Hand-over after the visit to a builder of small desktop robot arms for schools and university labs.

They want a three-finger soft gripper with fin-ray fingers, driven by one servo, to pick up whole fruit without bruising it. Their grippers so far have hard jaws, which mark a peach. They expect to take 200 a year.

**What it handles.** Round fruit from 50 to 85 mm across, up to 0.3 kg, with the arm pointing any way. It should go from fully open to fully shut in under half a second. Students will jam it, so a jam at the servo's full torque must not break anything.

**Size and mass.** No more than 205 mm from the wrist face to the fingertips, and inside a 160 mm circle round the wrist axis with the fingers open. The arm can spare 400 g for the gripper.

**The servo is fixed.** They stock one type, and their controller drives it:
- 25 kg cm at stall, 375 degrees a second, 60 g
- 6 V, up to 3 A (18 W)
- case 40 x 20 mm, ears drilled 48 x 10 mm, 25-tooth output

**The wrist is fixed too.** It has a 6 mm centre spigot and takes M3 screws from its own side, four on a 14 mm circle or four on a 25 mm circle. Some arms use a U bracket instead: two M3 screws on each of two opposite sides, 14 mm apart and 4.5 mm in front of the wrist face.

**Surroundings.** Indoors, dry apart from fruit juice and a damp cloth on the fingers. Teachers should be able to change a servo with a hand driver.

**Who makes it.** A small filament-printing workshop. Its printers take no rubbery material, and one person assembles with hand tools.

---

**What the fruit asks of the servo**

The heaviest fruit is 0.3 kg, or 2.9 N. I want a threefold margin because the arm swings, and I assume a friction of 0.6. Three fingers then press with 3 x 2.9 / (3 x 0.6) = 5 N each.

The servo stalls at 2.45 N m, but a small motor can't hold that for long. I allow a third, 0.8 N m. So there are two load cases: 5 N a finger within 0.8 N m, and a jam at 2.45 N m that nothing may break under.

**One slider for three fingers**

All three fingers must close together from one shaft, so I put a slider on the gripper's axis and hang the fingers on it. Each finger sits in a holder, pinned to a hub on the slider 16 mm from the axis. Another 25 mm outward the holder is pinned to a 21 mm link, which stands on a fixed plate, the spider. Pulling the hub towards the wrist tips the fingers inward. A swing from 25 degrees outward to 12 inward takes 16 mm of stroke.

A screw could drive the slider. In half a second the servo turns 187 degrees, so 16 mm needs a lead of about 31 mm, which is hardly a screw any more. A crank does it directly: a 16.5 mm arm covers the stroke in 58 degrees, or 0.15 s unloaded.

Where does the servo go? On the axis behind the crank, lying flat, it adds its 20 mm width and another 9 mm plate to a gripper of 183 mm. That makes 212 mm, over the limit. Beside the axis it adds no length and reaches 59 mm out, less than the open fingers do. So it lies beside the frame, screwed by its ears to the base and the spider.

The crank pin then swings 14 to 16.5 mm off the axis. A 13 mm connecting rod can't reach from there to a pin on the axis, and a longer one costs height. I put the upper pin 10.5 mm off the axis, in a foot on the end of the guide rod. The connecting rod then leans 17 to 28 degrees and its line passes within about 5.5 mm of the middle of the guide rod's bearing, which keeps the tilting moment small.

With the fingers on a large fruit, the contact is about 68 mm above the holder pins. Three times 5 N x 68 / 25.5 gives 40 N on the slider. The connecting rod, leaning 27 degrees, carries 45 N at a 15 mm lever: 0.68 N m before friction. The slider runs in a bronze bush, whose friction adds about 0.2 x 45 N x sin 27° = 4 N to the 40 N. So the servo needs 0.75 N m of its 0.8, plus the pins' friction, which must be checked.

**What a jam does**

The crank's lever is shortest when shut, at 11.5 mm. A stall there pulls the connecting rod with 2.45 / 0.01146 = 214 N and the slider with about 203 N. These set the sizes.

- **Connecting rod:** PETG, 5 mm thick, printed flat and solid so that the pull runs along the layers. Beside its 4.6 mm eye there are two walls of 2.1 mm: 214 / (2 x 2.1 x 5) = 10 MPa. It turns on two brass sleeves, because a screw thread would file the eyes out.
- **Guide rod:** the side force reaches 184 N x sin 26° = 81 N. A plain printed bore could bind under that. A ball bush, LMK8UU, is too weak: I estimate an equivalent load of 390 N against a static rating of 400 N when the three fingers share the jam, and one finger blocked alone near shut can exceed that rating and dent the balls' tracks. So I buy a plain flanged bronze bush of the same size, with no tracks to dent, and run 8 mm hardened shafting in it. With one finger blocked alone, the slider's 203 N acts 16 mm off the axis; with the connecting rod's share that tilts the rod with up to 4.4 N m. At the bush's ends this is 6 x 4400 / (8 x 24²) = 6 MPa, and the side force adds about 1. Bearing bronze stands over 20. The rod is 64 mm long: 11 in the foot, 9 in the hub, 24 in the bush, 16 of stroke and 4 of gaps.
- **Foot:** the pull acts 10.5 mm off the axis, which is 2.1 N m. On an 11 mm deep seat this is 6 x 2100 / (8 x 11²) = 13 MPa; the partly filled wall round it must still be worked out.
- **Hub:** a 2 mm aluminium flange is sunk in its top and screwed to the rod. When the fingers close, the flange presses on the hub, and the inserts carry little.
- **Links and holders:** each link is pushed with about 70 N when the three fingers share the jam. One finger blocked alone puts 203 / cos 12° = 208 N on its link, and both prints must be sized for that.
- **Crank pin:** the pull acts 7.5 mm from the crank arm's face, so one M3 screw must clamp against 1.6 N m. Its preload and 3.3 mm of thread aren't worked out yet.

**A cage that lets the crank through**

Base and spider are PETG prints. Aluminium plates would weigh at least twice as much for the same shape. Printed columns between them would be pulled across their layers whenever the servo pushes the fingers open against something, so I use four brass M3 x 50 standoffs on a 28 mm square. The crank arm must swing inside them: its blade passes 0.9 mm from the standoffs on the servo's side. A student's finger fits between the standoffs too, and the connecting rod would crush it against the base. So a printed cover closes the three open sides, and the servo fills the fourth. Its walls are 2.5 mm thick. Beside the crank they stand 22 mm from the axis, as the connecting rod's eye swings out to 20.9, and they end 11 mm above the wrist face to leave room for the U bracket. Ledges at the top meet the standoffs when someone pushes, and the widest gap left is 5.4 mm. A hard push low on a wall can still make it rub on the crank pin, so it needs ledges lower down too. Two M3 screws hold the cover to the side of the base opposite the servo, so that a teacher can still get at the servo. The gap between hub and bush closes from 18.5 to 2.4 mm with up to 203 N, and has no guard yet; it needs one.

The base is 9 mm thick because the connecting rod comes down to 10 mm above the wrist face when shut. Brass inserts in it take both wrist patterns from below, and four captive nuts take the U bracket. At 200 a year, printing needs no tools. Pivot holes and seats are drilled afterwards, as printed holes aren't round enough.

**Fingers the workshop can't print**

The fingers need an elastomer, and the printers take none. Casting polyurethane by hand means 600 pours a year around thin ribs. I choose moulding in TPU 95A. It needs a tool for only 600 parts a year, the one real tooling commitment here.

The finger is a straight wedge, 29 mm deep where it leaves the holder, with 2 mm skins and six ribs whose ends neck down to 1 mm. Pressed in the middle, the skins slide past each other and the finger curls round the fruit. I estimate 4 to 9 N when it is bent about 10 mm round an 85 mm fruit. That range includes my 5 N, but its lower end leaves a margin of 2.4 instead of 3.

**Wiring, assembly and service**

The servo's own three-wire lead leaves at the base end and crosses no moving joint. Position control is inside the servo. Holding 0.8 N m draws about 3 x 0.8 / 2.45 = 1 A, so the host's supply should trip when more than 1.2 A flows for 2 s. Whether the buyer's controller can do this must be asked.

Inserts go in first. Two standoffs and the servo go on the base, then the crank arm. The guide rod, foot and connecting rod go in as one group, then the other two standoffs. The spider comes down over the rod with its bush, and the hub follows. Each finger is bolted into its holder on the bench, pinned to the hub and closed with its link. The screw from flange to rod follows, when the links have turned the hub into line. The cover comes last, slid on from the side opposite the servo.

With the cover off and the fingers open, a driver reaches the crank arm's screw between the standoffs, so the servo comes out without opening the frame.

**Against the brief**

- Fruit of 50 to 85 mm: met for size. The tips open to 131 mm, and the shut faces leave about 13 mm at the tips and 21 mm at the roots.
- 0.3 kg in any direction: the servo's torque with the bronze bush, finger force, friction and bruising are to be tested.
- Under half a second: met, 0.15 s unloaded.
- Length 205 mm: met, 183 mm at the longest point of the swing.
- Circle of 160 mm: met, 141 mm with the fingers open.
- Mass 400 g: open until the first one is weighed, with under a tenth to spare. I estimate about 365 g, of which the cover is 20 g and the bronze bush 43 g. This takes the base, spider, foot, hub, holders and links as partly filled prints of 0.8 g/cm³. Printed solid, they would add 44 g and break the limit.
- Jam at full torque: to be tested, with 280 N on the hub and with one finger blocked alone. The bronze bush then bears about 7 MPa of the 20 it stands. The motor stands a stall only for seconds, hence the trip.
- Wrist: inserts sit on both screw circles, but the 6.0 mm centre hole has no play on a 6 mm spigot and must be opened a little.
- U bracket: nuts 14 mm apart and 4.5 mm up; its inside width must be asked, as the base is 37 mm wide.
- Servo: met, 40.4 mm between the lugs for its 40 mm case.
- Juice and a damp cloth on the fingers: to be tested.
- Servo change with a hand driver: met.

Weak spots still open: there is no brake, so a power cut may drop the fruit; the buyer must say if that will do. The controller sets the limits of travel; beyond them the foot lands on the bush after 1.5 mm, and the connecting rod on the base after 1 mm. The finger pivots are screws in plain plastic holes and will wear; they need sleeves like the connecting rod's.

design.py (build123d, millimetres) builds the pieces and their assembly, and ends with product, the parts list, where each made piece names the folder of its shop programs. Its other words: bodies: what moves as one, the first standing still; joins: how the copies of a body hold; joints: a tree, each at 0 in the pose drawn; loops: pins that close a linkage; cables: drawn only; order: each copy with the way it comes from, and how far; show: about six seconds of the product at work; stands: false if it is held, hung or bolted down; mounted: what a wall, door or bench holds; comes_out: pulls right out; prop: only held or worked on; bends: pressed aside as the other moves; yearly: how many are made in a year; spec: the ratings, loads, sizes and flows of such a product; drives: what moves each axis; tools: tool points with their payload. Part 1 of 2:

FILE: design.py
"""Three-finger fin-ray gripper, driven by one 25 kg cm servo through a slider crank."""
import functools
import math

from build123d import *


# M3 fasteners and their holes
M3, M3_PITCH = 3, 0.5
HEAD_D, HEAD_H, BUTTON_D, BUTTON_H = 5.5, 3, 5.7, 1.65
NUT_AF, NUT_H, LOCKNUT_H = 5.5, 2.4, 4
WASHER_D, WASHER_T = 7, 0.5
INSERT_D, INSERT_L, INSERT_HOLE_L, INSERT_LEAD = 4, 5, 7, 0.3
PIVOT_HOLE, CLEAR_HOLE, HEAD_BORE, NUT_POCKET = 3.2, 3.4, 5.9, 5.7
LEAD_IN, SCREW_TIP = 0.4, 1.2  # a screw stands two pitches or more out of its locknut
SIDE_PLAY, LUG_PLAY = 0.25, 0.6  # beside a lug in its fork, and round its end

# Base. The wrist's screws come from below into inserts, and end inside the base
BASE_W, BASE_T, BASE_CORNER, BASE_EDGE = 37, 9, 4.5, 0.6
HORN_PCD, CENTRE_HOLE = 14, 6  # the round 25T servo horn's pattern, as on a servo U bracket; the centre hole takes a 6 mm spigot
OUTER_PCD = 25
SIDE_HOLE_X, SIDE_NUT_Y, SIDE_HOLE_DEPTH = 7, 14, 8
SIDE_SLOT_T, SIDE_BARB, SIDE_BARB_UP = 2.7, 0.45, 2.2  # a barb on each side of a slot keeps the nut in
LUG_W, LUG_T, LUG_BLEND = 17, 9, 1.5  # the lugs that carry the servo's ears

# Posts: M3 x 50 + 6 standoffs. Each is tightened on an insert in the base, and carries the spider between two washers
POST_AT, POST_L, POST_AF, POST_END_D = 14, 50, 4.6, 4.4
POST_STUD_L, POST_THREAD_L = 6, 10
POST_PAD, POST_PAD_D, WASHER_SEAT, WASHER_SINK = 1.8, 9, 7.1, 0.6  # a pad under the spider, and snug seats that keep the washers
POSTS = [(x * POST_AT, y * POST_AT) for x in (-1, 1) for y in (-1, 1)]

# Cover: three walls that keep fingers away from the crank; the servo fills the fourth side
COVER_T, COVER_Y, COVER_FROM, COVER_TO = 2.5, 22, 11, 56.5  # clear of the crank pin's swing, the U bracket and the links
COVER_LEDGE_Y, COVER_LEDGE_T = 17, 3  # ledges that meet the posts when a wall is pushed
COVER_TONGUE_W, COVER_TONGUE_Z, COVER_SCREW_Y = 26, 0.5, 7

# Spider
SPIDER_D, SPIDER_T, SPIDER_BOSS_D, SPIDER_BLEND = 43, 8.2, 9, 3
SPIDER_Z = BASE_T + POST_L + WASHER_T + POST_PAD - WASHER_SINK
SPIDER_TOP = SPIDER_Z + SPIDER_T
ARM_W, ARM_END_R, ARM_REACH = 20, 5, 36
ARM_PIVOT_Z = SPIDER_TOP - ARM_END_R
FINGER_ANGLES = (180, 300, 60)

# Plain bronze bush in the size of an LMK8UU
BUSH_BORE, BUSH_D, BUSH_L = 8.02, 15, 24
FLANGE_D, FLANGE_SQUARE, FLANGE_T, FLANGE_PCD = 32, 25, 5, 24
FLANGE_HOLE, FLANGE_CBORE, FLANGE_CBORE_L = 3.5, 6, 3.1
FLANGE_SINK, BUSH_PLAY = 2.6, 0.2
FLANGE_Z = SPIDER_TOP - FLANGE_SINK

# Standard-size servo TD-8125MG, 40 x 20, ears drilled 48 x 10: its own z is the shaft, 0 at the ears' seating face
SERVO_L, SERVO_W, SERVO_CORNER, SERVO_SHAFT_IN = 40, 20, 1.6, 10
SERVO_BOTTOM_H, SERVO_MIDDLE_H, SERVO_TOP_H = 5.5, 22, 12.5
EAR_L, EAR_W, EAR_T, EAR_HOLE, EAR_SLIT, EAR_PITCH_L, EAR_PITCH_W = 54, 18.5, 3, 4.3, 1.3, 48, 10
SERVO_BOSS_D, SERVO_GEAR_BOSS_D, SERVO_GEAR_BOSS_AT, SERVO_BOSS_H = 12, 10, 6, 2.5
SERVO_SHAFT_D, SERVO_SHAFT_IN_CASE = 6, 8
SERVO_SHOULDER, SERVO_TAIL, SERVO_PIP_D, SERVO_PIP_DEPTH = 6, 2, 1.6, 0.4
SPLINE_TEETH, SPLINE_D, SPLINE_ROOT, SPLINE_L, SPLINE_THREAD_L = 25, 5.9, 5.4, 4, 6
CASE_SCREW_IN, CASE_SCREW_SINK, CASE_SCREW_D, CASE_SCREW_L, CASE_HEAD_D, CASE_HEAD_H = 2.4, 2, 2, 32, 3.5, 1.5
SERVO_SEAT_X, SERVO_SHAFT_Z, SERVO_PLAY = -28.5, 22, 0.2
SERVO_MID = SERVO_L / 2 - SERVO_SHAFT_IN
SERVO_FACE = SERVO_TOP_H - EAR_T
SERVO_FLOOR = -EAR_T - SERVO_MIDDLE_H - SERVO_BOTTOM_H
SPLINE_TOP = SERVO_FACE + SERVO_BOSS_H + SPLINE_L
EAR_HOLES = [(SERVO_MID + a * EAR_PITCH_L / 2, b * EAR_PITCH_W / 2) for a in (-1, 1) for b in (-1, 1)]
CASE_SCREWS = [(SERVO_MID + a * (SERVO_L / 2 - CASE_SCREW_IN), b * (SERVO_W / 2 - CASE_SCREW_IN)) for a in (-1, 1) for b in (-1, 1)]
GROMMET_W, GROMMET_H, GROMMET_L, LEAD_UP = 7, 3.6, 1.5, 3.6
WIRE_D, PLUG_L, PLUG_W, PLUG_T, PLUG_PITCH = 1.3, 14, 7.8, 2.6, 2.54
LOOP_AT, LOOP_R, PLUG_AT = (-97, -46), 32, (-157, -26, 0)  # how the lead lies

# Crank: a 25T aluminium arm whose blade runs inboard of the posts
CRANK_R, CRANK_HUB_D, CRANK_TIP_D, CRANK_BLADE_T = 16.5, 10, 8, 3.3
CRANK_SOCKET_L, CRANK_WEB, CRANK_RECESS = 3.4, 2, 3
CRANK_FACE_X = SERVO_SEAT_X + SPLINE_TOP + CRANK_WEB + CRANK_RECESS

# Connecting rod and the two sleeves that it turns on. It lies in the guide rod's own plane and points at the middle of the linear bush
CONROD_L, CONROD_R, CONROD_T, CONROD_HOLE, CONROD_LEAD, CONROD_PLAY = 13, 4.4, 5, 4.6, 0.3, 0.2
SLEEVE_D, SLEEVE_BORE, SLEEVE_CHAMFER = 4.5, 3.1, 0.2
FOOT_SLEEVE_L, FOOT_FLANGE_D, FOOT_FLANGE_T, CRANK_COLLAR_D = 10.8, 6.5, 0.6, 7.5
CONROD_GAP = CONROD_T + 2 * CONROD_PLAY
CRANK_COLLAR_L = -CRANK_FACE_X - CONROD_GAP / 2
CRANK_SLEEVE_L = CRANK_COLLAR_L + CONROD_GAP

# Guide rod: 8 mm g6 linear shafting, tapped at both ends
ROD_D, ROD_L, ROD_CHAMFER = 7.99, 64, 0.4
ROD_THREAD_L, ROD_TAP_DRILL, ROD_DRILL_L, ROD_MOUTH = 8, 2.5, 10, 0.15
ROD_SEAT = 8.05

# Foot: a blind seat for the guide rod, and behind it a fork for the connecting rod
FOOT_SEAT_L, FOOT_FLOOR, FOOT_BACK, FOOT_NOSE_R, FOOT_NOSE_AT, FOOT_BEVEL = 11, 2.4, -7, 10, (3, 3), 2
FOOT_EYE_Y, FOOT_EYE_Z, FOOT_EYE_R, FOOT_EYE_TO = 10.5, 8, 5, 9
FOOT_RELIEF, FOOT_RELIEF_LEAN, FOOT_LANDING_D = 0.3, 12, 15.6

# Hub, and the flange that is sunk in its top and screwed to the guide rod
HUB_REACH, HUB_R, HUB_W, HUB_BLEND, HUB_SCREW_R = 16, 5.5, 15.7, 3, 8.2
ROD_FLANGE_T, ROD_FLANGE_R, ROD_FLANGE_PLAY = 2, 3.7, 0.15

# Holder: x outward from its pivot on the hub, z along the finger
HOLDER_W, HOLDER_SPAN, HOLDER_R, HOLDER_TOP, HOLDER_SINK = 26, 25, 6.2, 18, 3.1
SHUT_TILT, GRIP_TILT, OPEN_TILT = -12, 6, 25  # outward
HOLDER_TILT = 15.5
ROOT_MID, ROOT_D, ROOT_Z, ROOT_SLOPE = 13, 29, 8.5, 9
ROOT_HOLE_Z, ROOT_HOLE_PITCH, ROOT_HOLES = 13, 6.4, 4
ROOT_HOLE_X = [ROOT_MID + (k - (ROOT_HOLES - 1) / 2) * ROOT_HOLE_PITCH for k in range(ROOT_HOLES)]
ROOT_SCREW_X = (ROOT_HOLE_X[0], ROOT_HOLE_X[-1])
CHEEK_STEP = [(8, -HOLDER_R), (21.8, 8.4)]  # the cheek's edge, clear of the link's ear
CHEEK_TOE, CHEEK_ROUND, LUG_BACK = 9.5, 3, 15
CHEEK_NOSE = [(-3.6, 6.5), (-5.6, 1.5), (-5.6, -2.8), (-2.2, -HOLDER_R)]

# Link
LINK_L, LINK_R, LINK_W, LINK_SINK = 21, 6.2, 32.6, 3.9
LINK_WEB_BACK, LINK_WEB_FRONT, LINK_WEB_LIP = (4.4, 16.2), (5.8, 10.8), 1.2

# Finger: a straight wedge with level ribs, which only its load bends
FINGER_W, FINGER_TIP_W, FINGER_TOP, SKIN, FINGER_DRAFT = 18, 10.5, 97.5, 2, 0.6
RIBS, RIB_FIRST, RIB_PITCH, RIB_T, RIB_NECK_T, RIB_NECK_L, RIB_SWELL_L = 6, 30, 11, 2, 1, 3, 1.5
ROOT_BAR_TOP, ROOT_HOLE, TIP_SOLID = 19, 3.1, 5
ROOT_WINDOW_W, ROOT_WINDOW_H, ROOT_WINDOW_R = 12, 6.5, 1  # the root is cored to even walls
ROOT_CORE, ROOT_CORE_OUT, ROOT_CORE_Z = 2.2, 12, 16.4
RIDGES, RIDGE_FROM, RIDGE_PITCH, RIDGE_R, RIDGE_H = 34, 8, 2.1, 1, 0.3
DIMPLE, DIMPLE_PITCH, DIMPLE_DEPTH, DIMPLE_FROM, DIMPLE_ROWS = 2.4, 3.2, 0.22, -7.8, 53
FORK_W, HUB_FORK_W = FINGER_W + 0.2, HUB_W + 2 * SIDE_PLAY

# The fruit in the grip: two lobes, each with these radii at heights above its point
PEACH = [(0, 0), (5, 4), (11, 9.5), (17.6, 17), (22.3, 25), (26.6, 33), (29.9, 42), (32, 53), (31.9, 64), (29, 76), (22, 86), (11, 92), (0, 94)]
PEACH_Z, PEACH_LOBE_LEAN, PEACH_STRETCH, PEACH_SEAM, PEACH_SHIFT, GRIP_Z, PEACH_AWAY = 110, 9, 1.275, 60, 0.5, 155, 80


def sin(degrees):
    return math.sin(math.radians(degrees))


def cos(degrees):
    return math.cos(math.radians(degrees))


def link_lean(tilt):
    """How far a link leans outward at a holder's tilt."""
    return math.degrees(math.asin((HUB_REACH + HOLDER_SPAN * cos(tilt) - ARM_REACH) / LINK_L))


def hub_z(tilt):
    return ARM_PIVOT_Z + LINK_L * cos(link_lean(tilt)) + HOLDER_SPAN * sin(tilt)


def rod_z(tilt):
    """The height of the guide rod's lower end."""
    return hub_z(tilt) + HUB_R - ROD_FLANGE_T - ROD_L


def crank_angle(tilt):
    """The crank's angle above level at a holder's tilt."""
    rise = rod_z(tilt) + FOOT_EYE_Z - SERVO_SHAFT_Z
    away = math.hypot(FOOT_EYE_Y, rise)
    return math.degrees(math.atan2(rise, FOOT_EYE_Y) - math.acos((away**2 + CRANK_R**2 - CONROD_L**2) / (2 * away * CRANK_R)))


# The linkage as it stands
LINK_LEAN, HUB_Z, ROD_Z, CRANK_ANGLE = link_lean(HOLDER_TILT), hub_z(HOLDER_TILT), rod_z(HOLDER_TILT), crank_angle(HOLDER_TILT)
CONROD_LEAN = math.degrees(math.asin((CRANK_R * cos(CRANK_ANGLE) - FOOT_EYE_Y) / CONROD_L))
UP = (Align.CENTER, Align.CENTER, Align.MIN)
DOWN = (Align.CENTER, Align.CENTER, Align.MAX)

# Where inserts sit, each facing out of its hole
FLANGE_SCREWS = [Rot(0, 0, k * 90) * Pos(FLANGE_PCD / 2, 0, 0) for k in range(4)]
HUB_SCREWS = [Rot(0, 0, a) * Pos(HUB_SCREW_R, 0, 0) for a in FINGER_ANGLES]
POST_FEET = [Pos(x, y, BASE_T) for x, y in POSTS]
COVER_SEATS = [Pos(BASE_W / 2, y, BASE_T / 2) * Rot(0, 90, 0) for y in (-COVER_SCREW_Y, COVER_SCREW_Y)]
WRIST = [Rot(0, 0, first + k * 90) * Pos(pcd / 2, 0, 0) * Rot(180, 0, 0) for pcd, first in ((HORN_PCD, 45), (OUTER_PCD, 0)) for k in range(4)]


def side(y):
    """A sketch plane at y, with x outward and y up; it faces -y."""
    return Plane.XZ.offset(-y)


def hexagon(across_flats, rotation=0):
    return RegularPolygon(across_flats / 2, 6, major_radius=False, rotation=rotation)


def pivot_bores(places, width, sink):
    """Holes along y, with the screw's head sunk at +y and its nut at -y."""
    with BuildPart() as bores:
        with BuildSketch(side(0)), Locations(*places):
            Circle(PIVOT_HOLE / 2)
        extrude(amount=width / 2, both=True)
        with BuildSketch(side(width / 2)), Locations(*places):
            Circle(HEAD_BORE / 2)
        extrude(amount=sink)
        with BuildSketch(side(-width / 2)), Locations(*places):
            hexagon(NUT_POCKET, 30)
        extrude(amount=-sink)
    return bores.part


def insert_holes(places, depth=INSERT_HOLE_L):
    """Holes for heat-set inserts, sunk from each place"""
    with BuildPart() as holes, Locations(*places):
        Cylinder(INSERT_D / 2, depth, align=DOWN)
        Cone(INSERT_D / 2, INSERT_D / 2 + INSERT_LEAD, INSERT_LEAD, align=DOWN)
    return holes.part


def ear_seats(z):
    """Where two screws enter the servo's seat."""
    return [Pos(SERVO_SEAT_X, way * EAR_PITCH_W / 2, z) * Rot(0, -90, 0) for way in (-1, 1)]


def make_base():
    with BuildPart() as base:
        with BuildSketch():
            RectangleRounded(BASE_W, BASE_W, BASE_CORNER)
        extrude(amount=BASE_T)
        fillet(base.faces().sort_by(Axis.Z)[-1].edges(), BASE_EDGE)
        with BuildSketch() as blends:
            with Locations((SERVO_SEAT_X, 0)):
                Rectangle(-SERVO_SEAT_X, LUG_W, align=(Align.MIN, Align.CENTER))
            Rectangle(BASE_W, 2 * POST_AT - LUG_BLEND)
            fillet([v for v in blends.vertices() if SERVO_SEAT_X + 0.01 < v.X < 0 and abs(v.Y) < LUG_W / 2 + 0.01], LUG_BLEND)
        extrude(amount=BASE_T - BASE_EDGE)
        with Locations((SERVO_SEAT_X, 0, 0)):
            Box(-SERVO_SEAT_X - BASE_W / 2 + BASE_EDGE, LUG_W, SERVO_SHAFT_Z - SERVO_SHAFT_IN - SERVO_PLAY, align=(Align.MIN, Align.CENTER, Align.MIN))
        chamfer(base.faces().sort_by(Axis.Z)[0].edges(), LEAD_IN)
        add(insert_holes([*ear_seats(SERVO_SHAFT_Z + SERVO_MID - EAR_PITCH_L / 2), *POST_FEET, *COVER_SEATS]), mode=Mode.SUBTRACT)
        add(insert_holes(WRIST, BASE_T), mode=Mode.SUBTRACT)
        with Locations((0, 0, BASE_T)), PolarLocations(HORN_PCD / 2, 4, 45):
            Hole(HEAD_BORE / 2, BASE_T - INSERT_L)
        with Locations(Rot(180, 0, 0)):
            CounterSinkHole(CENTRE_HOLE / 2, CENTRE_HOLE / 2 + LEAD_IN, counter_sink_angle=90)
        for way in (-1, 1):
            with BuildSketch(side(way * BASE_W / 2)), Locations((-SIDE_HOLE_X, BASE_T / 2), (SIDE_HOLE_X, BASE_T / 2)):
                Circle(PIVOT_HOLE / 2)
            extrude(amount=way * SIDE_HOLE_DEPTH, mode=Mode.SUBTRACT)
            with BuildSketch(side(way * SIDE_NUT_Y)), Locations((-SIDE_HOLE_X, BASE_T / 2), (SIDE_HOLE_X, BASE_T / 2)):
                hexagon(NUT_POCKET, 30)
                Rectangle(NUT_POCKET, BASE_T, align=(Align.CENTER, Align.MIN))
                with Locations((0, SIDE_BARB_UP)), GridLocations(NUT_POCKET, 0, 2, 1):
                    RegularPolygon(SIDE_BARB, 4, mode=Mode.SUBTRACT)
            extrude(amount=SIDE_SLOT_T / 2, both=True, mode=Mode.SUBTRACT)
    return base.part


def make_post():
    """z = 0 is the shoulder above its stud."""
    with BuildPart() as post:
        with BuildSketch():
            hexagon(POST_AF)
        extrude(amount=POST_L)
        with BuildSketch(Plane.XZ):
            flat, out = POST_END_D / 2, POST_AF
            Polygon((0, 0), (flat, 0), (out, out - flat), (out, POST_L - out + flat), (flat, POST_L), (0, POST_L), align=None)
        revolve(axis=Axis.Z, mode=Mode.INTERSECT)
        Cylinder(M3 / 2, POST_STUD_L, align=DOWN)
        chamfer(post.edges().sort_by(Axis.Z)[0], LEAD_IN)
        with Locations((0, 0, POST_L)):
            Hole(M3 / 2, POST_THREAD_L)
    return post.part


def make_cover():
    """z = 0 is the wrist face. It prints upside down, on its ledges."""
    with BuildPart() as cover:
        with BuildSketch(Plane.XY.offset(COVER_FROM)) as plan:
            with Locations((-BASE_W / 2, 0)):
                Rectangle(BASE_W + COVER_T, 2 * (COVER_Y + COVER_T), align=(Align.MIN, Align.CENTER))
                Rectangle(BASE_W, 2 * COVER_Y, align=(Align.MIN, Align.CENTER), mode=Mode.SUBTRACT)
            fillet(plan.vertices().group_by(Axis.X)[-1], COVER_T)
        extrude(amount=COVER_TO - COVER_FROM)
        with Locations(*[(0, way * (COVER_Y + COVER_LEDGE_Y) / 2, COVER_TO) for way in (-1, 1)]):
            Box(BASE_W, COVER_Y - COVER_LEDGE_Y, COVER_LEDGE_T, align=DOWN)
        with Locations((BASE_W / 2, 0, COVER_FROM)):  # the tongue that is screwed to the base
            Box(COVER_T, COVER_TONGUE_W, COVER_FROM - COVER_TONGUE_Z, align=(Align.MIN, Align.CENTER, Align.MAX))
        with Locations(*COVER_SEATS):
            Cylinder(CLEAR_HOLE / 2, COVER_T, align=UP, mode=Mode.SUBTRACT)
    return cover.part


def flange_outline(play=0):
    with BuildSketch() as outline:
        Rectangle(FLANGE_SQUARE + 2 * play, FLANGE_SQUARE + 2 * play, rotation=45)
        Circle(FLANGE_D / 2 + play, mode=Mode.INTERSECT)
    return outline.sketch


def make_spider():
    """z = 0 is the plate's underside."""
    pivot_z = ARM_PIVOT_Z - SPIDER_Z
    with BuildPart() as spider:
        with BuildSketch() as plan:
            Circle(SPIDER_D / 2)
            with Locations(*POSTS[:2]):
                Circle(SPIDER_BOSS_D / 2)
            with PolarLocations(0, 3, FINGER_ANGLES[0]):
                Rectangle(ARM_REACH, LUG_W, align=(Align.MIN, Align.CENTER))
            fillet([v for v in plan.vertices() if math.hypot(v.X, v.Y) < ARM_REACH and v.X > -POST_AT], SPIDER_BLEND)
        extrude(amount=SPIDER_T)
        with PolarLocations(ARM_REACH, 3, FINGER_ANGLES[0]), Locations((0, 0, pivot_z)):
            Cylinder(ARM_END_R, ARM_W, rotation=(90, 0, 0))
            Cylinder(PIVOT_HOLE / 2, ARM_W, rotation=(90, 0, 0), mode=Mode.SUBTRACT)
        with Locations((SERVO_SEAT_X, 0, 0)):
            Box(LUG_T, LUG_W, SPIDER_Z - (SERVO_SHAFT_Z - SERVO_SHAFT_IN + SERVO_L + SERVO_PLAY), align=(Align.MIN, Align.CENTER, Align.MAX))
        root = spider.edges().filter_by(Axis.Y).filter_by_position(Axis.Z, -0.01, 0.01)
        fillet([e for e in root if abs(e.center().X - SERVO_SEAT_X - LUG_T) < 0.01], LUG_BLEND)
        add(insert_holes(ear_seats(SERVO_SHAFT_Z + SERVO_MID + EAR_PITCH_L / 2 - SPIDER_Z)), mode=Mode.SUBTRACT)
        with Locations(*POSTS):
            Cylinder(POST_PAD_D / 2, POST_PAD, align=DOWN)
            with Locations(Pos(0, 0, -POST_PAD) * Rot(180, 0, 0), Pos(0, 0, SPIDER_T)):
                CounterBoreHole(PIVOT_HOLE / 2, WASHER_SEAT / 2, WASHER_SINK)
        add(insert_holes([Pos(0, 0, SPIDER_T - FLANGE_SINK) * place for place in FLANGE_SCREWS]), mode=Mode.SUBTRACT)
        extrude(flange_outline(BUSH_PLAY).moved(Pos(0, 0, SPIDER_T)), amount=-FLANGE_SINK, mode=Mode.SUBTRACT)
        chamfer(max(spider.faces().sort_by(Axis.Z)[-1].inner_wires(), key=lambda rim: rim.length).edges(), LEAD_IN)
        with Locations((0, 0, SPIDER_T - FLANGE_SINK)):
            CounterSinkHole((BUSH_D + BUSH_PLAY) / 2, (BUSH_D + BUSH_PLAY) / 2 + LEAD_IN, counter_sink_angle=90)
    return spider.part


def make_guide_rod():
    """z = 0 is its lower end."""
    with BuildPart() as rod:
        Cylinder(ROD_D / 2, ROD_L, align=UP)
        chamfer(rod.edges().filter_by(GeomType.CIRCLE), ROD_CHAMFER)
        with Locations(Pos(0, 0, ROD_L), Rot(180, 0, 0)):
            CounterSinkHole(M3 / 2, M3 / 2 + ROD_MOUTH, ROD_THREAD_L, counter_sink_angle=90)
            Hole(ROD_TAP_DRILL / 2, ROD_DRILL_L)
    return rod.part


def rod_flange_outline(play=0):
    with BuildSketch() as outline:
        RegularPolygon(HUB_SCREW_R, 3, rotation=FINGER_ANGLES[0])
        offset(amount=ROD_FLANGE_R + play)
    return outline.sketch


def make_rod_flange():
    with BuildPart() as flange:
        extrude(rod_flange_outline(), amount=ROD_FLANGE_T)
        with Locations(Location(), *HUB_SCREWS):
            Hole(CLEAR_HOLE / 2)
    return flange.part


def make_hub():
    """z = 0 is the level of the holders' pivots."""
    with BuildPart() as hub:
        with BuildSketch() as plan:
            with PolarLocations(0, 3, FINGER_ANGLES[0]):
                Rectangle(HUB_REACH, HUB_W, align=(Align.MIN, Align.CENTER))
            fillet([v for v in plan.vertices() if math.hypot(v.X, v.Y) < HUB_REACH], HUB_BLEND)
        extrude(amount=HUB_R, both=True)
        with PolarLocations(HUB_REACH, 3, FINGER_ANGLES[0]):
            Cylinder(HUB_R, HUB_W, rotation=(90, 0, 0))
            Cylinder(PIVOT_HOLE / 2, HUB_W, rotation=(90, 0, 0), mode=Mode.SUBTRACT)
        extrude(rod_flange_outline(ROD_FLANGE_PLAY).moved(Pos(0, 0, HUB_R)), amount=-ROD_FLANGE_T, mode=Mode.SUBTRACT)
        chamfer(hub.faces().sort_by(Axis.Z)[-1].inner_wires()[0].edges(), LEAD_IN)
        add(insert_holes([Pos(0, 0, HUB_R - ROD_FLANGE_T) * place for place in HUB_SCREWS]), mode=Mode.SUBTRACT)
        with Locations(Pos(0, 0, -HUB_R) * Rot(180, 0, 0)):
            CounterSinkHole(ROD_SEAT / 2, ROD_SEAT / 2 + LEAD_IN, counter_sink_angle=90)
    return hub.part


def make_foot():
    """z = 0 is the floor of the guide rod's seat; the fork's pin lies along x."""
    nose_x, nose_y = FOOT_NOSE_AT
    front, rear, eye = nose_y - FOOT_NOSE_R, FOOT_EYE_Y + 2 * FOOT_EYE_R, (FOOT_EYE_Y, FOOT_EYE_Z)
    nose_end = (FOOT_EYE_TO, nose_y + math.sqrt(FOOT_NOSE_R**2 - (FOOT_EYE_TO - nose_x) ** 2))
    with BuildPart() as foot:
        with BuildSketch(Plane.XY.offset(-FOOT_FLOOR)):
            with BuildLine():
                Polyline(nose_end, (FOOT_EYE_TO, rear), (FOOT_BACK, rear), (FOOT_BACK, front), (nose_x, front))
                RadiusArc((nose_x, front), nose_end, -FOOT_NOSE_R)
            make_face()
        extrude(amount=FOOT_FLOOR + FOOT_EYE_Z + 2 * FOOT_EYE_R)
        chamfer([e for e in foot.faces().sort_by(Axis.Z)[0].edges() if e.geom_type == GeomType.CIRCLE or e.center().Y < front + 0.01], FOOT_BEVEL)
        with BuildSketch(Plane.YZ):  # the eye, on a 45 degree flank that prints without support
            flank = (FOOT_EYE_Y + FOOT_EYE_R * cos(45), FOOT_EYE_Z - FOOT_EYE_R * sin(45))
            Polygon((2 * front, -FOOT_FLOOR), (flank[0] - flank[1] - FOOT_FLOOR, -FOOT_FLOOR), flank, (FOOT_EYE_Y, FOOT_SEAT_L), (2 * front, FOOT_SEAT_L), align=None)
            with Locations(eye):
                Circle(FOOT_EYE_R)
        extrude(amount=2 * FOOT_NOSE_R, both=True, mode=Mode.INTERSECT)
        with BuildSketch(Plane.YZ), Locations(eye):  # the fork's slot
            room = CONROD_R + FOOT_RELIEF
            Circle(room)
            Rectangle(2 * room, 2 * room, align=(Align.CENTER, Align.MIN))
            with Locations(Rot(0, 0, FOOT_RELIEF_LEAN) * Pos(-room, 0)):
                Rectangle(CONROD_L, CONROD_L, align=(Align.MIN, Align.MAX))
            Rectangle(CONROD_L, CONROD_L, align=(Align.MIN, Align.CENTER))
        extrude(amount=CONROD_GAP / 2, both=True, mode=Mode.SUBTRACT)
        mouth = [e for e in foot.edges().filter_by(GeomType.CIRCLE) if abs(abs(e.center().X) - CONROD_GAP / 2) < 0.01 and abs(e.radius - FOOT_EYE_R) < 0.01]
        chamfer(mouth, CONROD_LEAD)
        with Locations((0, 0, FOOT_SEAT_L)):
            Cylinder(FOOT_LANDING_D / 2, FOOT_EYE_R, align=UP, mode=Mode.SUBTRACT)  # it lands flat on the linear bush
            CounterSinkHole(ROD_SEAT / 2, ROD_SEAT / 2 + LEAD_IN, FOOT_SEAT_L, counter_sink_angle=90)
        Hole(PIVOT_HOLE / 2)
        with Locations(Plane((nose_x + FOOT_NOSE_R, *eye), z_dir=(1, 0, 0))):
            CounterBoreHole(CONROD_HOLE / 2, FOOT_FLANGE_D / 2 + 0.1, nose_x + FOOT_NOSE_R - FOOT_SLEEVE_L / 2 + FOOT_FLANGE_T)
        with BuildSketch(Plane.YZ.offset(-FOOT_SLEEVE_L / 2)), Locations(eye):
            hexagon(NUT_POCKET)
        extrude(amount=FOOT_BACK, mode=Mode.SUBTRACT)
    return foot.part


def make_connecting_rod():
    """It lies flat, with one eye at the origin and the other along x."""
    with BuildPart() as rod:
        with BuildSketch(), Locations((CONROD_L / 2, 0)):
            SlotCenterToCenter(CONROD_L, 2 * CONROD_R)
        extrude(amount=CONROD_T)
        with Locations((0, 0), (CONROD_L, 0)):
            Hole(CONROD_HOLE / 2)
        chamfer([e for e in rod.edges().filter_by(GeomType.CIRCLE) if e.radius < CONROD_HOLE / 2 + 0.01], CONROD_LEAD)
    return rod.part


def flanged_sleeve(length, flange_d, flange_t):
    with BuildPart() as sleeve:
        Cylinder(SLEEVE_D / 2, length, align=UP)
        chamfer(sleeve.edges().sort_by(Axis.Z)[-1], SLEEVE_CHAMFER)
        Cylinder(flange_d / 2, flange_t, align=UP)
        Hole(SLEEVE_BORE / 2)
    return sleeve.part


def make_crank_sleeve():
    """Its collar stands on the crank arm and sets the connecting rod in the guide rod's plane."""
    return flanged_sleeve(CRANK_SLEEVE_L, CRANK_COLLAR_D, CRANK_COLLAR_L)


def make_foot_sleeve():
    return flanged_sleeve(FOOT_SLEEVE_L, FOOT_FLANGE_D, FOOT_FLANGE_T)


def root_corners(z, inside=0):
    """The finger's gripping face and its back at a height, or lines so far inside them."""
    half = ROOT_D / 2 + (HOLDER_TOP - z) * math.tan(math.radians(ROOT_SLOPE)) - inside / cos(ROOT_SLOPE)
    return (ROOT_MID - half, z), (ROOT_MID + half, z)


def make_holder():
    inner_top, outer_top = root_corners(HOLDER_TOP)
    seat = root_corners(ROOT_Z)[1]
    with BuildPart() as holder:
        with BuildSketch(side(0)) as cheek:
            Polygon(*CHEEK_STEP, root_corners(CHEEK_TOE)[1], outer_top, inner_top, *CHEEK_NOSE, align=None)
            fillet([v for v in cheek.vertices() if v.X < 0 and v.Y < ROOT_Z], CHEEK_ROUND)
        extrude(amount=HOLDER_W / 2, both=True)
        with BuildSketch(side(0)):  # the lug that the link holds
            heel = (HOLDER_SPAN + HOLDER_R * cos(LUG_BACK), HOLDER_R * sin(LUG_BACK))
            with BuildLine():
                Polyline(heel, seat, root_corners(CHEEK_TOE)[1], (HUB_R, CHEEK_TOE), (HUB_R, -HOLDER_R), (HOLDER_SPAN, -HOLDER_R))
                RadiusArc((HOLDER_SPAN, -HOLDER_R), heel, -HOLDER_R)
            make_face()
        extrude(amount=ARM_W / 2, both=True)
        with BuildSketch(side(0)), Locations((ROOT_MID, ROOT_Z)):  # room for the finger's root
            Rectangle(2 * ROOT_D, HOLDER_TOP, align=(Align.CENTER, Align.MIN))
        extrude(amount=FORK_W / 2, both=True, mode=Mode.SUBTRACT)
        with BuildSketch(side(0)), Locations((HUB_R + LUG_PLAY, 0)):  # room for the hub's lug
            Rectangle(ROOT_D, 2 * HOLDER_TOP, align=(Align.MAX, Align.CENTER))
        extrude(amount=HUB_FORK_W / 2, both=True, mode=Mode.SUBTRACT)
        chamfer([e for e in holder.edges() if abs(abs(e.center().Y) - FORK_W / 2) < 0.01 and e.center().Z > HOLDER_TOP - 0.01], LEAD_IN)
        chamfer([e for e in holder.edges() if abs(abs(e.center().Y) - HUB_FORK_W / 2) < 0.01 and e.center().X < 0 and e.center().Z < ROOT_Z - 0.01], LEAD_IN)
        with BuildSketch(side(-HOLDER_W / 2)), Locations(*[(x, ROOT_HOLE_Z) for x in ROOT_SCREW_X]):  # seats for the root's locknuts
            hexagon(NUT_POCKET, 30)
        extrude(amount=-SCREW_TIP, mode=Mode.SUBTRACT)
        add(pivot_bores([(0, 0)], HOLDER_W, HOLDER_SINK), mode=Mode.SUBTRACT)
        with BuildSketch(side(0)), Locations((HOLDER_SPAN, 0), *[(x, ROOT_HOLE_Z) for x in ROOT_HOLE_X]):
            Circle(PIVOT_HOLE / 2)
        extrude(amount=HOLDER_W / 2, both=True, mode=Mode.SUBTRACT)
    return holder.part


def make_link():
    """z runs from the pivot on the spider to the pivot on the holder; +x is the back."""
    with BuildPart() as link:
        with BuildSketch(side(0)), Locations((0, LINK_L / 2)):
            SlotCenterToCenter(LINK_L, 2 * LINK_R, rotation=90)
        extrude(amount=LINK_W / 2, both=True)
        with BuildSketch(side(0)):  # two windows, and the web between them
            with Locations((0, LINK_L / 2)):
                Rectangle(3 * LINK_R, LINK_L + 3 * LINK_R)
            Polygon((-LINK_R, LINK_WEB_FRONT[0]), (0, LINK_WEB_FRONT[0]), (LINK_R - LINK_WEB_LIP, LINK_WEB_BACK[0]), (LINK_R, LINK_WEB_BACK[0]),
                    (LINK_R, LINK_WEB_BACK[1]), (LINK_R - LINK_WEB_LIP, LINK_WEB_BACK[1]), (0, LINK_L - HOLDER_R - 2 * LUG_PLAY), (-LINK_R, LINK_WEB_FRONT[1]), align=None, mode=Mode.SUBTRACT)
            with Locations((0, LINK_L)):
                Circle(HOLDER_R + LUG_PLAY)
        extrude(amount=ARM_W / 2 + SIDE_PLAY, both=True, mode=Mode.SUBTRACT)
        chamfer([e for e in link.edges().filter_by(GeomType.CIRCLE) if abs(e.radius - LINK_R) < 0.01 and abs(e.center().Y) < ARM_W / 2 + 1], LEAD_IN)
        add(pivot_bores([(0, 0), (0, LINK_L)], LINK_W, LINK_SINK), mode=Mode.SUBTRACT)
    return link.part


def on_face(way, along, inside=0):
    """A point of the gripping face (-1) or the back (1): along it from the holder's top, and so far inside it."""
    return Vector(ROOT_MID + way * (ROOT_D / 2 - along * sin(ROOT_SLOPE) - inside * cos(ROOT_SLOPE)), HOLDER_TOP + along * cos(ROOT_SLOPE) - inside * sin(ROOT_SLOPE))


def tip_arc(top, inside=0):
    """Three points of the round that closes the wedge at a height: on the gripping side, at the top and on the back's side."""
    radius = (ROOT_MID - root_corners(top, inside)[0][0]) * cos(ROOT_SLOPE) / (1 - sin(ROOT_SLOPE))
    grip, back = root_corners(top - radius * (1 - sin(ROOT_SLOPE)), inside)
    return grip, (ROOT_MID, top), back


def rib_face(z, way):
    """The upper (1) or lower (-1) face of a rib, from the gripping skin to the back: neck, bulge, neck."""
    start, end = root_corners(z + way * RIB_NECK_T / 2, SKIN)
    length = 2 * (ROOT_MID - root_corners(z, SKIN)[0][0])
    neck, swell, bulge = min(RIB_NECK_L, length / 5), min(RIB_SWELL_L, length / 6), min(RIB_T, RIB_NECK_T + length / 9)
    half = [(length / 2 - neck, RIB_NECK_T / 2), (length / 2 - neck - swell, bulge / 2)]
    return [start, *[(ROOT_MID - x, z + way * t) for x, t in half], *[(ROOT_MID + x, z + way * t) for x, t in reversed(half)], end]


def finger_outline():
    with BuildSketch() as outline:
        with BuildLine():
            tip = tip_arc(FINGER_TOP)
            Polyline(tip[0], *root_corners(ROOT_Z), tip[-1])
            ThreePointArc(*tip)
        make_face()
    return outline.sketch


def finger_windows():
    ribs = [RIB_FIRST + k * RIB_PITCH for k in range(RIBS)]
    with BuildSketch() as windows:
        floors = [list(root_corners(ROOT_BAR_TOP, SKIN)), *[rib_face(z, 1) for z in ribs]]
        for floor, z in zip(floors, ribs):
            Polygon(*floor, *reversed(rib_face(z, -1)), align=None)
        with BuildLine():
            tip = tip_arc(FINGER_TOP - TIP_SOLID, SKIN)
            Polyline(tip[0], *floors[-1], tip[-1])
            ThreePointArc(*tip)
        make_face()
        with Locations((ROOT_MID, (ROOT_Z + ROOT_BAR_TOP) / 2)):
            RectangleRounded(ROOT_WINDOW_W, ROOT_WINDOW_H, ROOT_WINDOW_R)
        with Locations(*[(x, ROOT_HOLE_Z) for x in ROOT_SCREW_X]):
            Circle(ROOT_HOLE / 2)
        with Locations((ROOT_MID - ROOT_CORE_OUT, ROOT_CORE_Z), (ROOT_MID + ROOT_CORE_OUT, ROOT_CORE_Z)):
            Circle(ROOT_CORE / 2)
    return windows.sketch


def finger_width(z):
    return FINGER_W - (FINGER_W - FINGER_TIP_W) * max(z - HOLDER_TOP, 0) / (FINGER_TOP - HOLDER_TOP)


@functools.cache
def make_finger():
    """It lies flat: x outward and y along the finger, from the holder's pivot; z = 0 is the mould's parting."""
    with BuildPart() as dimple:
        with BuildSketch(Plane.XY.offset(DIMPLE_DEPTH)):
            RegularPolygon(DIMPLE, 4)
        loft([dimple.pending_faces[0], Vertex(0, 0, -DIMPLE_DEPTH)])
    with BuildPart() as finger:
        extrude(finger_outline(), amount=FINGER_W / 2 + 1, taper=FINGER_DRAFT)
        with BuildSketch(), Locations(*[on_face(-1, RIDGE_FROM + k * RIDGE_PITCH, RIDGE_R - RIDGE_H) for k in range(RIDGES)]):
            Circle(RIDGE_R)
        extrude(amount=FINGER_W / 2 + 1, taper=FINGER_DRAFT)
        extrude(finger_windows(), amount=FINGER_W / 2 + 1, dir=(0, 0, 1), taper=-FINGER_DRAFT, mode=Mode.SUBTRACT)
        mirror(about=Plane.XY)
        with BuildSketch(Plane.YZ):
            edge_line = [(z, finger_width(z) / 2) for z in (0, HOLDER_TOP, FINGER_TOP + 2)]
            Polygon(*[(z, -w) for z, w in edge_line], *reversed(edge_line), align=None)
        extrude(amount=2 * ROOT_D, both=True, mode=Mode.INTERSECT)
        spots = []
        for row in range(DIMPLE_ROWS):
            for column in range(-4 + row % 2, 5, 2):
                across = column * DIMPLE_PITCH / 2
                spot = on_face(1, DIMPLE_FROM + row * DIMPLE_PITCH / 2, abs(across) * math.tan(math.radians(FINGER_DRAFT)))
                if abs(across) + DIMPLE / 2 + 0.2 < finger_width(spot.Y) / 2:
                    spots.append(Plane(spot + Vector(0, 0, across), x_dir=(0, 0, 1), z_dir=(cos(ROOT_SLOPE), sin(ROOT_SLOPE), 0)).location)
        with Locations(*spots):
            add(dimple.part, mode=Mode.SUBTRACT)
    return finger.part


def make_linear_bush():
    """z = 0 is the flange's seating face."""
    with BuildPart() as bush:
        extrude(flange_outline(), amount=FLANGE_T)
        Cylinder(BUSH_D / 2, BUSH_L - FLANGE_T, align=DOWN)
        chamfer(bush.faces().sort_by(Axis.Z)[0].edges(), 0.5)
        with Locations((0, 0, FLANGE_T)):
            Hole(BUSH_BORE / 2)
            with PolarLocations(FLANGE_PCD / 2, 4):
                CounterBoreHole(FLANGE_HOLE / 2, FLANGE_CBORE / 2, FLANGE_CBORE_L)
    return bush.part


def servo_slab(z, height):
    with BuildPart() as slab:
        with BuildSketch(Plane.XY.offset(z)), Locations((SERVO_MID, 0)):
            RectangleRounded(SERVO_L, SERVO_W, SERVO_CORNER)
        extrude(amount=height)
        with Locations(*[(x, y, SERVO_FLOOR) for x, y in CASE_SCREWS]):
            Cylinder(CASE_SCREW_D / 2, CASE_SCREW_SINK + CASE_SCREW_L + 1, align=UP, mode=Mode.SUBTRACT)
    return slab.part


def make_servo_top_cover():
    with BuildPart() as cover:
        add(servo_slab(-EAR_T, SERVO_TOP_H))
        with BuildSketch(side(0)) as crown, Locations((SERVO_MID, SERVO_FACE)):  # the cover is rounded off at both ends
            Rectangle(SERVO_L, SERVO_TOP_H, align=(Align.CENTER, Align.MAX))
            for end, radius in ((0, SERVO_SHOULDER), (-1, SERVO_TAIL)):
                fillet(crown.vertices().group_by(Axis.Y)[-1].sort_by(Axis.X)[end], radius)
        extrude(amount=SERVO_W, both=True, mode=Mode.INTERSECT)
        with BuildSketch(), Locations((SERVO_MID, 0)):
            RectangleRounded(EAR_L, EAR_W, SERVO_CORNER)
            Rectangle(SERVO_L - 2 * SERVO_CORNER, SERVO_W, mode=Mode.SUBTRACT)
        extrude(amount=-EAR_T)
        with BuildSketch(Plane.XY.offset(SERVO_FACE)):
            Circle(SERVO_BOSS_D / 2)
            with Locations((SERVO_GEAR_BOSS_AT / 2, 0)):
                SlotCenterToCenter(SERVO_GEAR_BOSS_AT, SERVO_GEAR_BOSS_D)
        extrude(amount=SERVO_BOSS_H)
        extrude(cover.faces().sort_by(Axis.Z)[-1], amount=-SERVO_BOSS_H - SERVO_SHOULDER)
        with BuildSketch():
            with Locations(*EAR_HOLES):
                Circle(EAR_HOLE / 2)
            with Locations(*[(x + math.copysign(EAR_HOLE / 2, x), y) for x, y in EAR_HOLES]):
                Rectangle(EAR_HOLE, EAR_SLIT)
            with Locations(*CASE_SCREWS):
                Circle(CASE_SCREW_D / 2)
        extrude(amount=-EAR_T, mode=Mode.SUBTRACT)
        with Locations((0, 0, SERVO_FACE + SERVO_BOSS_H)):
            Hole(SERVO_SHAFT_D / 2 + 0.02, SERVO_SHAFT_IN_CASE)
    return cover.part


def make_servo_middle_case():
    return servo_slab(SERVO_FLOOR + SERVO_BOTTOM_H, SERVO_MIDDLE_H)


def make_servo_bottom_cover():
    with BuildPart() as cover:
        add(servo_slab(SERVO_FLOOR, SERVO_BOTTOM_H))
        chamfer(cover.faces().sort_by(Axis.Z)[0].outer_wire().edges(), 0.6)
        with BuildSketch(Plane.XY.offset(SERVO_FLOOR)):
            for x, y in CASE_SCREWS:
                with Locations((x + math.copysign(SERVO_CORNER, x), y + math.copysign(SERVO_CORNER, y))):
                    RectangleRounded(CASE_HEAD_D + 2 * SERVO_CORNER + 0.6, CASE_HEAD_D + 2 * SERVO_CORNER + 0.6, CASE_HEAD_D / 2)
        extrude(amount=CASE_SCREW_SINK, mode=Mode.SUBTRACT)
        with Locations((SERVO_MID / 2, 0, SERVO_FLOOR)):  # the moulding's gate mark
            Cylinder(SERVO_PIP_D / 2, SERVO_PIP_DEPTH, align=UP, mode=Mode.SUBTRACT)
        with BuildSketch(Plane.YZ.offset(-SERVO_SHAFT_IN)), Locations((0, SERVO_FLOOR + LEAD_UP)):
            RectangleRounded(GROMMET_W, GROMMET_H, 1)
        extrude(amount=-GROMMET_L)
        with BuildSketch(Plane.YZ.offset(-SERVO_SHAFT_IN - GROMMET_L)), Locations((0, SERVO_FLOOR + LEAD_UP)):
            SlotOverall(3 * WIRE_D + 0.4, WIRE_D + 0.3)
        extrude(amount=2 * GROMMET_L, mode=Mode.SUBTRACT)
    return cover.part


def make_servo_case_screw():
    with BuildPart() as screw:
        Cylinder(CASE_HEAD_D / 2, CASE_HEAD_H, align=UP)
        fillet(screw.edges().sort_by(Axis.Z)[-1], 0.7)
        Cylinder(CASE_SCREW_D / 2, CASE_SCREW_L, align=DOWN)
        with Locations((0, 0, CASE_HEAD_H)):
            Box(2, 0.5, 1, align=DOWN, mode=Mode.SUBTRACT)
            Box(0.5, 2, 1, align=DOWN, mode=Mode.SUBTRACT)
    return screw.part


def spline_outline():
    """The servo standard's 25-tooth spline."""
    with BuildSketch() as outline:
        corners = [((SPLINE_ROOT if k % 2 else SPLINE_D) / 2, k * 180 / SPLINE_TEETH) for k in range(2 * SPLINE_TEETH)]
        Polygon(*[(r * cos(a), r * sin(a)) for r, a in corners], align=None)
    return outline.sketch


def make_servo_output():
    """z = 0 is the spline's end."""
    with BuildPart() as shaft:
        extrude(spline_outline(), amount=-SPLINE_L)
        with Locations((0, 0, -SPLINE_L)):
            Cylinder(SERVO_SHAFT_D / 2, SERVO_SHAFT_IN_CASE, align=DOWN)
        Hole(M3 / 2, SPLINE_THREAD_L)
    return shaft.part


def make_crank_arm():
    """z = 0 is the floor of the spline's socket; the blade points along x."""
    face = CRANK_WEB + CRANK_RECESS
    with BuildPart() as arm:
        with BuildSketch(Plane.XY.offset(face)):
            SlotCenterPoint((CRANK_R / 2, 0), (CRANK_R, 0), CRANK_TIP_D)
        extrude(amount=-CRANK_BLADE_T)
        with Locations((0, 0, face)):
            Cylinder(CRANK_HUB_D / 2, face + CRANK_SOCKET_L, align=DOWN)
            CounterBoreHole(PIVOT_HOLE / 2, BUTTON_D / 2 + 0.2, CRANK_RECESS)
            with Locations((CRANK_R, 0)):
                Hole(M3 / 2)
        extrude(spline_outline(), amount=-CRANK_SOCKET_L, mode=Mode.SUBTRACT)
    return arm.part


def make_plug():
    """JR servo plug, three sockets at 2.54 mm; two bevelled edges key it. The lead enters at x = 0."""
    with BuildPart() as plug:
        Box(PLUG_L, PLUG_W, PLUG_T, align=(Align.MAX, Align.CENTER, Align.MIN))
        chamfer(plug.edges().filter_by(Axis.X).group_by(Axis.Z)[-1], 0.5)
        with Locations(*[(0, k * PLUG_PITCH, PLUG_T / 2) for k in (-1, 0, 1)]):
            Box(6, 1.7, 1.7, mode=Mode.SUBTRACT)
            with Locations((-PLUG_L, 0, 0)):
                Box(12, 1, 1, mode=Mode.SUBTRACT)
    return plug.part


def make_peach():
    """Its point is the origin, and its seam lies in the plane y = 0."""
    with BuildPart() as lobe:
        with BuildSketch(Plane.XZ):
            with BuildLine():
                Spline(*PEACH, tangents=[(1, 0.8), (-1, 0)])
                Line(PEACH[-1], PEACH[0])
            make_face()
        revolve(axis=Axis.Z)
    with BuildPart() as peach:
        add(Pos(0, PEACH_SHIFT, 0) * Rot(PEACH_LOBE_LEAN, 0, 0) * scale(Rot(0, 0, 90) * lobe.part, (PEACH_STRETCH, 1, 1), about=(0, 0, 0), mode=Mode.PRIVATE))
        split(bisect_by=Plane.XZ)
        mirror(about=Plane.XZ)
    return peach.part


def cap_screw(length):
    with BuildPart() as screw:
        Cylinder(HEAD_D / 2, HEAD_H, align=UP)
        chamfer(screw.edges().sort_by(Axis.Z)[-1], 0.25)
        Cylinder(M3 / 2, length, align=DOWN)
        chamfer(screw.edges().sort_by(Axis.Z)[0], 0.35)
        with BuildSketch(Plane.XY.offset(HEAD_H)):
            hexagon(2.5)
        extrude(amount=-1.65, mode=Mode.SUBTRACT)
    return screw.part


def make_screw_m3x8():
    return cap_screw(8)


def make_screw_m3x14():
    return cap_screw(14)


def make_screw_m3x16():
    return cap_screw(16)


def make_screw_m3x25():
    return cap_screw(25)


def make_screw_m3x30():
    return cap_screw(30)


def make_arm_screw():
    with BuildPart() as screw:
        with BuildSketch(Plane.XZ):
            with BuildLine():
                Polyline((1.15, BUTTON_H), (0, BUTTON_H), (0, -6), (M3 / 2, -6), (M3 / 2, 0), (BUTTON_D / 2, 0), (BUTTON_D / 2, 0.25))
                RadiusArc((BUTTON_D / 2, 0.25), (1.15, BUTTON_H), -3.4)
            make_face()
        revolve(axis=Axis.Z)
        with BuildSketch(Plane.XY.offset(BUTTON_H)):
            hexagon(1.95)
        extrude(amount=-1, mode=Mode.SUBTRACT)
    return screw.part


def make_nut():
    with BuildPart() as nut:
        with BuildSketch():
            hexagon(NUT_AF)
        extrude(amount=NUT_H)
        with BuildSketch(Plane.XZ):
            r = NUT_AF / 2 - 0.02
            Polygon((M3 / 2, 0), (r, 0), (r + 0.6, 0.45), (r + 0.6, NUT_H - 0.45), (r, NUT_H), (M3 / 2, NUT_H), align=None)
        revolve(axis=Axis.Z, mode=Mode.INTERSECT)
    return nut.part


def make_locknut():
    with BuildPart() as nut:
        add(make_nut())
        with Locations((0, 0, NUT_H)):
            Cylinder(2.6, LOCKNUT_H - NUT_H, align=UP)
        fillet(nut.edges().sort_by(Axis.Z)[-1], 0.4)
        Hole(M3 / 2)
    return nut.part


def make_washer():
    with BuildPart() as washer:
        Cylinder(WASHER_D / 2, WASHER_T, align=UP)
        Hole(PIVOT_HOLE / 2)
    return washer.part


def make_insert():
    with BuildPart() as insert:
        Cylinder(INSERT_D / 2, INSERT_L, align=DOWN)
        Hole(M3 / 2)
    return insert.part


# Where things stand. The servo's frame has z along its shaft and x upward
SERVO = Plane((SERVO_SEAT_X, 0, SERVO_SHAFT_Z), x_dir=(0, 0, 1), z_dir=(1, 0, 0)).location
CRANK = SERVO * Pos(0, 0, SPLINE_TOP) * Rot(0, 0, CRANK_ANGLE - 90)
CRANK_PIN = CRANK * Pos(CRANK_R, 0, CRANK_WEB + CRANK_RECESS)
FOOT_PIN = Pos(FOOT_SLEEVE_L / 2, FOOT_EYE_Y, ROD_Z + FOOT_EYE_Z) * Rot(0, -90, 0)
CONROD = Pos(-CONROD_T / 2, FOOT_EYE_Y, ROD_Z + FOOT_EYE_Z) * Rot(0, 90, 0) * Rot(0, 0, CONROD_LEAN)
ROD_FLANGE = Pos(0, 0, ROD_Z + ROD_L)
FOOT_SCREW = Pos(0, 0, ROD_Z - FOOT_FLOOR) * Rot(180, 0, 0)
HOLDERS = [Rot(0, 0, a) * Pos(HUB_REACH, 0, HUB_Z) * Rot(0, HOLDER_TILT, 0) for a in FINGER_ANGLES]
LINKS = [Rot(0, 0, a) * Pos(ARM_REACH, 0, ARM_PIVOT_Z) * Rot(0, LINK_LEAN, 0) for a in FINGER_ANGLES]
EARS = [SERVO * Pos(x, y, 0) * Rot(180, 0, 0) for x, y in EAR_HOLES]
ROOT_SCREWS = [holder * Pos(x, 0, ROOT_HOLE_Z) for holder in HOLDERS for x in ROOT_SCREW_X]
LINK_SCREWS = [link * Pos(0, 0, z) for link in LINKS for z in (0, LINK_L)]


def head_at(y):
    return Pos(0, y, 0) * Rot(-90, 0, 0)


def nut_at(y):
    return Pos(0, -y, 0) * Rot(90, 0, 0) * Rot(0, 0, 30)

if __name__ == "__main__":
    post, holder, link, finger = make_post(), make_holder(), make_link(), make_finger()
    nut, locknut, washer, insert, case_screw = make_nut(), make_locknut(), make_washer(), make_insert(), make_servo_case_screw()
    m3x8, m3x16, m3x25, m3x30 = make_screw_m3x8(), make_screw_m3x16(), make_screw_m3x25(), make_screw_m3x30()
    assembly = Compound(children=[
        Location() * make_base(),  # Base-1
        Location() * make_cover(),  # Cover-1
        *[place * Rot(0, 0, 30) * post for place in POST_FEET],  # Post
        Pos(0, 0, SPIDER_Z) * make_spider(),  # Spider-1
        Pos(0, 0, FLANGE_Z) * make_linear_bush(),  # Linear bush-1
        SERVO * make_servo_top_cover(),  # Servo top cover-1
        SERVO * make_servo_middle_case(),  # Servo middle case-1
        SERVO * make_servo_bottom_cover(),  # Servo bottom cover-1
        *[SERVO * Pos(x, y, SERVO_FLOOR + CASE_SCREW_SINK) * Rot(180, 0, 0) * case_screw for x, y in CASE_SCREWS],  # Servo case screw
        CRANK * make_servo_output(),  # Servo output-1
        Pos(PLUG_AT) * make_plug(),  # Plug-1
        CRANK * make_crank_arm(),  # Crank arm-1
        CRANK * Pos(0, 0, CRANK_WEB) * make_arm_screw(),  # Arm screw-1
        CRANK_PIN * make_crank_sleeve(),  # Crank sleeve-1
        CONROD * make_connecting_rod(),  # Connecting rod-1
        FOOT_PIN * make_foot_sleeve(),  # Foot sleeve-1
        Pos(0, 0, ROD_Z) * make_foot(),  # Foot-1
        Pos(0, 0, ROD_Z) * make_guide_rod(),  # Guide rod-1
        ROD_FLANGE * make_rod_flange(),  # Rod flange-1
        Pos(0, 0, HUB_Z) * make_hub(),  # Hub-1
        *[place * holder for place in HOLDERS],  # Holder
        *[place * Rot(90, 0, 0) * finger for place in HOLDERS],  # Finger
        *[place * link for place in LINKS],  # Link
        *[place * insert for place in EARS],  # Insert
        *[place * insert for place in POST_FEET],  # Insert
        *[place * insert for place in WRIST],  # Insert
        *[Pos(0, 0, FLANGE_Z) * place * insert for place in FLANGE_SCREWS],  # Insert
        *[ROD_FLANGE * place * insert for place in HUB_SCREWS],  # Insert
        *[place * insert for place in COVER_SEATS],  # Insert
        *[place * Pos(0, 0, EAR_T) * washer for place in EARS],  # Washer
        *[place * Pos(0, 0, POST_L) * washer for place in POST_FEET],  # Washer
        *[Pos(x, y, SPIDER_TOP - WASHER_SINK) * washer for x, y in POSTS],  # Washer
        CRANK_PIN * Pos(0, 0, CRANK_SLEEVE_L) * washer,  # Washer-13
        FOOT_SCREW * washer,  # Washer-14
        *[place * Pos(0, 0, COVER_T) * washer for place in COVER_SEATS],  # Washer
        *[place * Pos(0, 0, EAR_T + WASHER_T) * m3x8 for place in EARS],  # Screw M3x8
        *[place * Pos(0, 0, FLANGE_Z + FLANGE_T - FLANGE_CBORE_L) * m3x8 for place in FLANGE_SCREWS],  # Screw M3x8
        *[ROD_FLANGE * place * Pos(0, 0, ROD_FLANGE_T) * m3x8 for place in HUB_SCREWS],  # Screw M3x8
        ROD_FLANGE * Pos(0, 0, ROD_FLANGE_T) * m3x8,  # Screw M3x8-12
        FOOT_SCREW * Pos(0, 0, WASHER_T) * m3x8,  # Screw M3x8-13
        *[place * Pos(0, 0, COVER_T + WASHER_T) * m3x8 for place in COVER_SEATS],  # Screw M3x8
        CRANK_PIN * Pos(0, 0, CRANK_SLEEVE_L + WASHER_T) * make_screw_m3x14(),  # Screw M3x14-1
        *[Pos(x, y, SPIDER_TOP - WASHER_SINK + WASHER_T) * m3x16 for x, y in POSTS],  # Screw M3x16
        FOOT_PIN * Rot(180, 0, 0) * m3x16,  # Screw M3x16-5
        *[place * head_at(HOLDER_W / 2 - HOLDER_SINK) * m3x25 for place in HOLDERS],  # Screw M3x25
        *[place * head_at(HOLDER_W / 2) * m3x30 for place in ROOT_SCREWS],  # Screw M3x30
        *[place * head_at(LINK_W / 2 - LINK_SINK) * m3x30 for place in LINK_SCREWS],  # Screw M3x30
        *[Pos(a * SIDE_HOLE_X, b * SIDE_NUT_Y, BASE_T / 2) * nut_at(-NUT_H / 2) * nut for a in (-1, 1) for b in (-1, 1)],  # Nut
        *[place * nut_at(HOLDER_W / 2 - HOLDER_SINK) * locknut for place in HOLDERS],  # Locknut
        *[place * nut_at(HOLDER_W / 2 - SCREW_TIP) * locknut for place in ROOT_SCREWS],  # Locknut
        *[place * nut_at(LINK_W / 2 - LINK_SINK) * locknut for place in LINK_SCREWS],  # Locknut
        FOOT_PIN * Pos(0, 0, FOOT_SLEEVE_L) * Rot(0, 0, 30) * locknut,  # Locknut-16
        Pos(0, 0, PEACH_Z) * Rot(0, 0, PEACH_SEAM) * Pos(PEACH_SHIFT, 0, 0) * make_peach(),  # Peach-1
    ])


def copies(name, *numbers):
    return [f"{name}-{n}" for n in numbers]


def point(place):
    return [round(v, 3) for v in place.position]


def radial(angle):
    return [round(cos(angle), 5), round(sin(angle), 5), 0]


def tangent(angle, way=1):
    return radial(angle + 90 * way)


def put(names, way, travel):
    return {"put": [names] if isinstance(names, str) else names, "from": way, "travel": travel}


def ear_washers(*numbers):
    return [{"put": [f"Washer-{n}"], "path": [[-0.5, 0, 0], [0, math.copysign(20, EARS[n - 1].position.Y), 0]]} for n in numbers]


def finger_steps(k, angle):
    """One finger is bolted into its holder aside; the holder is pinned to the hub, and the link closes the loop."""
    n, roots, pivots = k + 1, (2 * k + 1, 2 * k + 2), (2 * k + 7, 2 * k + 8)
    along = [round(v, 5) for v in Plane(HOLDERS[k]).z_dir]
    return [
        {"group": f"finger {n}", "steps": [
            {"put": [f"Holder-{n}"]}, put(f"Finger-{n}", along, 20),
            put(copies("Screw M3x30", *roots), tangent(angle), 35), put(copies("Locknut", *(r + 3 for r in roots)), tangent(angle, -1), 10)]},
        put(f"@finger {n}", radial(angle), 40),
        put(f"Screw M3x25-{n}", tangent(angle), 35), put(f"Locknut-{n}", tangent(angle, -1), 12),
        put(f"Link-{n}", radial(angle), 30),
        put(copies("Screw M3x30", *pivots), tangent(angle), 35), put(copies("Locknut", *(p + 3 for p in pivots)), tangent(angle, -1), 12)]


def wire(k, colour):
    """One core of the servo's flat lead, 300 mm long, from the grommet round a loop to the plug."""
    x, off, lie = SERVO_SEAT_X + SERVO_FLOOR + LEAD_UP, k * WIRE_D, WIRE_D / 2 + 0.05
    cx, cy = LOOP_AT
    way = [([x, off, SERVO_SHAFT_Z - SERVO_SHAFT_IN], [0, 0, -1]), ([x - 2, off - 0.5, 4.5], [-0.55, -0.2, -0.8]), ([x - 14, off - 5, lie], [-0.95, -0.3, 0])]
    way += [([cx - (LOOP_R + off) * sin(a), cy + (LOOP_R + off) * cos(a), lie + (a > 330) * WIRE_D], [-cos(a), -sin(a), 0]) for a in (10, 100, 190, 280, 370)]
    way += [([PLUG_AT[0] + 12, PLUG_AT[1] + off, PLUG_T / 2], [-1, 0, 0]), ([PLUG_AT[0] - 2, PLUG_AT[1] + k * PLUG_PITCH, PLUG_T / 2], [-1, 0, 0])]
    return {"d": WIRE_D, "finish": colour, "through": [["frame", [round(v, 2) for v in p], [round(v, 3) for v in d]] for p, d in way]}


SERVO_NAME = "digital servo TD-8125MG, 25 kg cm, 4.8 to 7.2 V, 3 A at stall, metal gears"
SERVO_PARTS = ["Servo top cover-1", "Servo middle case-1", "Servo bottom cover-1", *copies("Servo case screw", 1, 2, 3, 4), "Servo output-1"]
ORANGE = {"material": "PETG", "finish": "#f07d14 plastic"}
X, BACK, Z, BELOW = [1, 0, 0], [-1, 0, 0], [0, 0, 1], [0, 0, -1]
SHUT, GRIP, OPEN = (round(crank_angle(tilt) - CRANK_ANGLE, 1) for tilt in (SHUT_TILT, GRIP_TILT, OPEN_TILT))
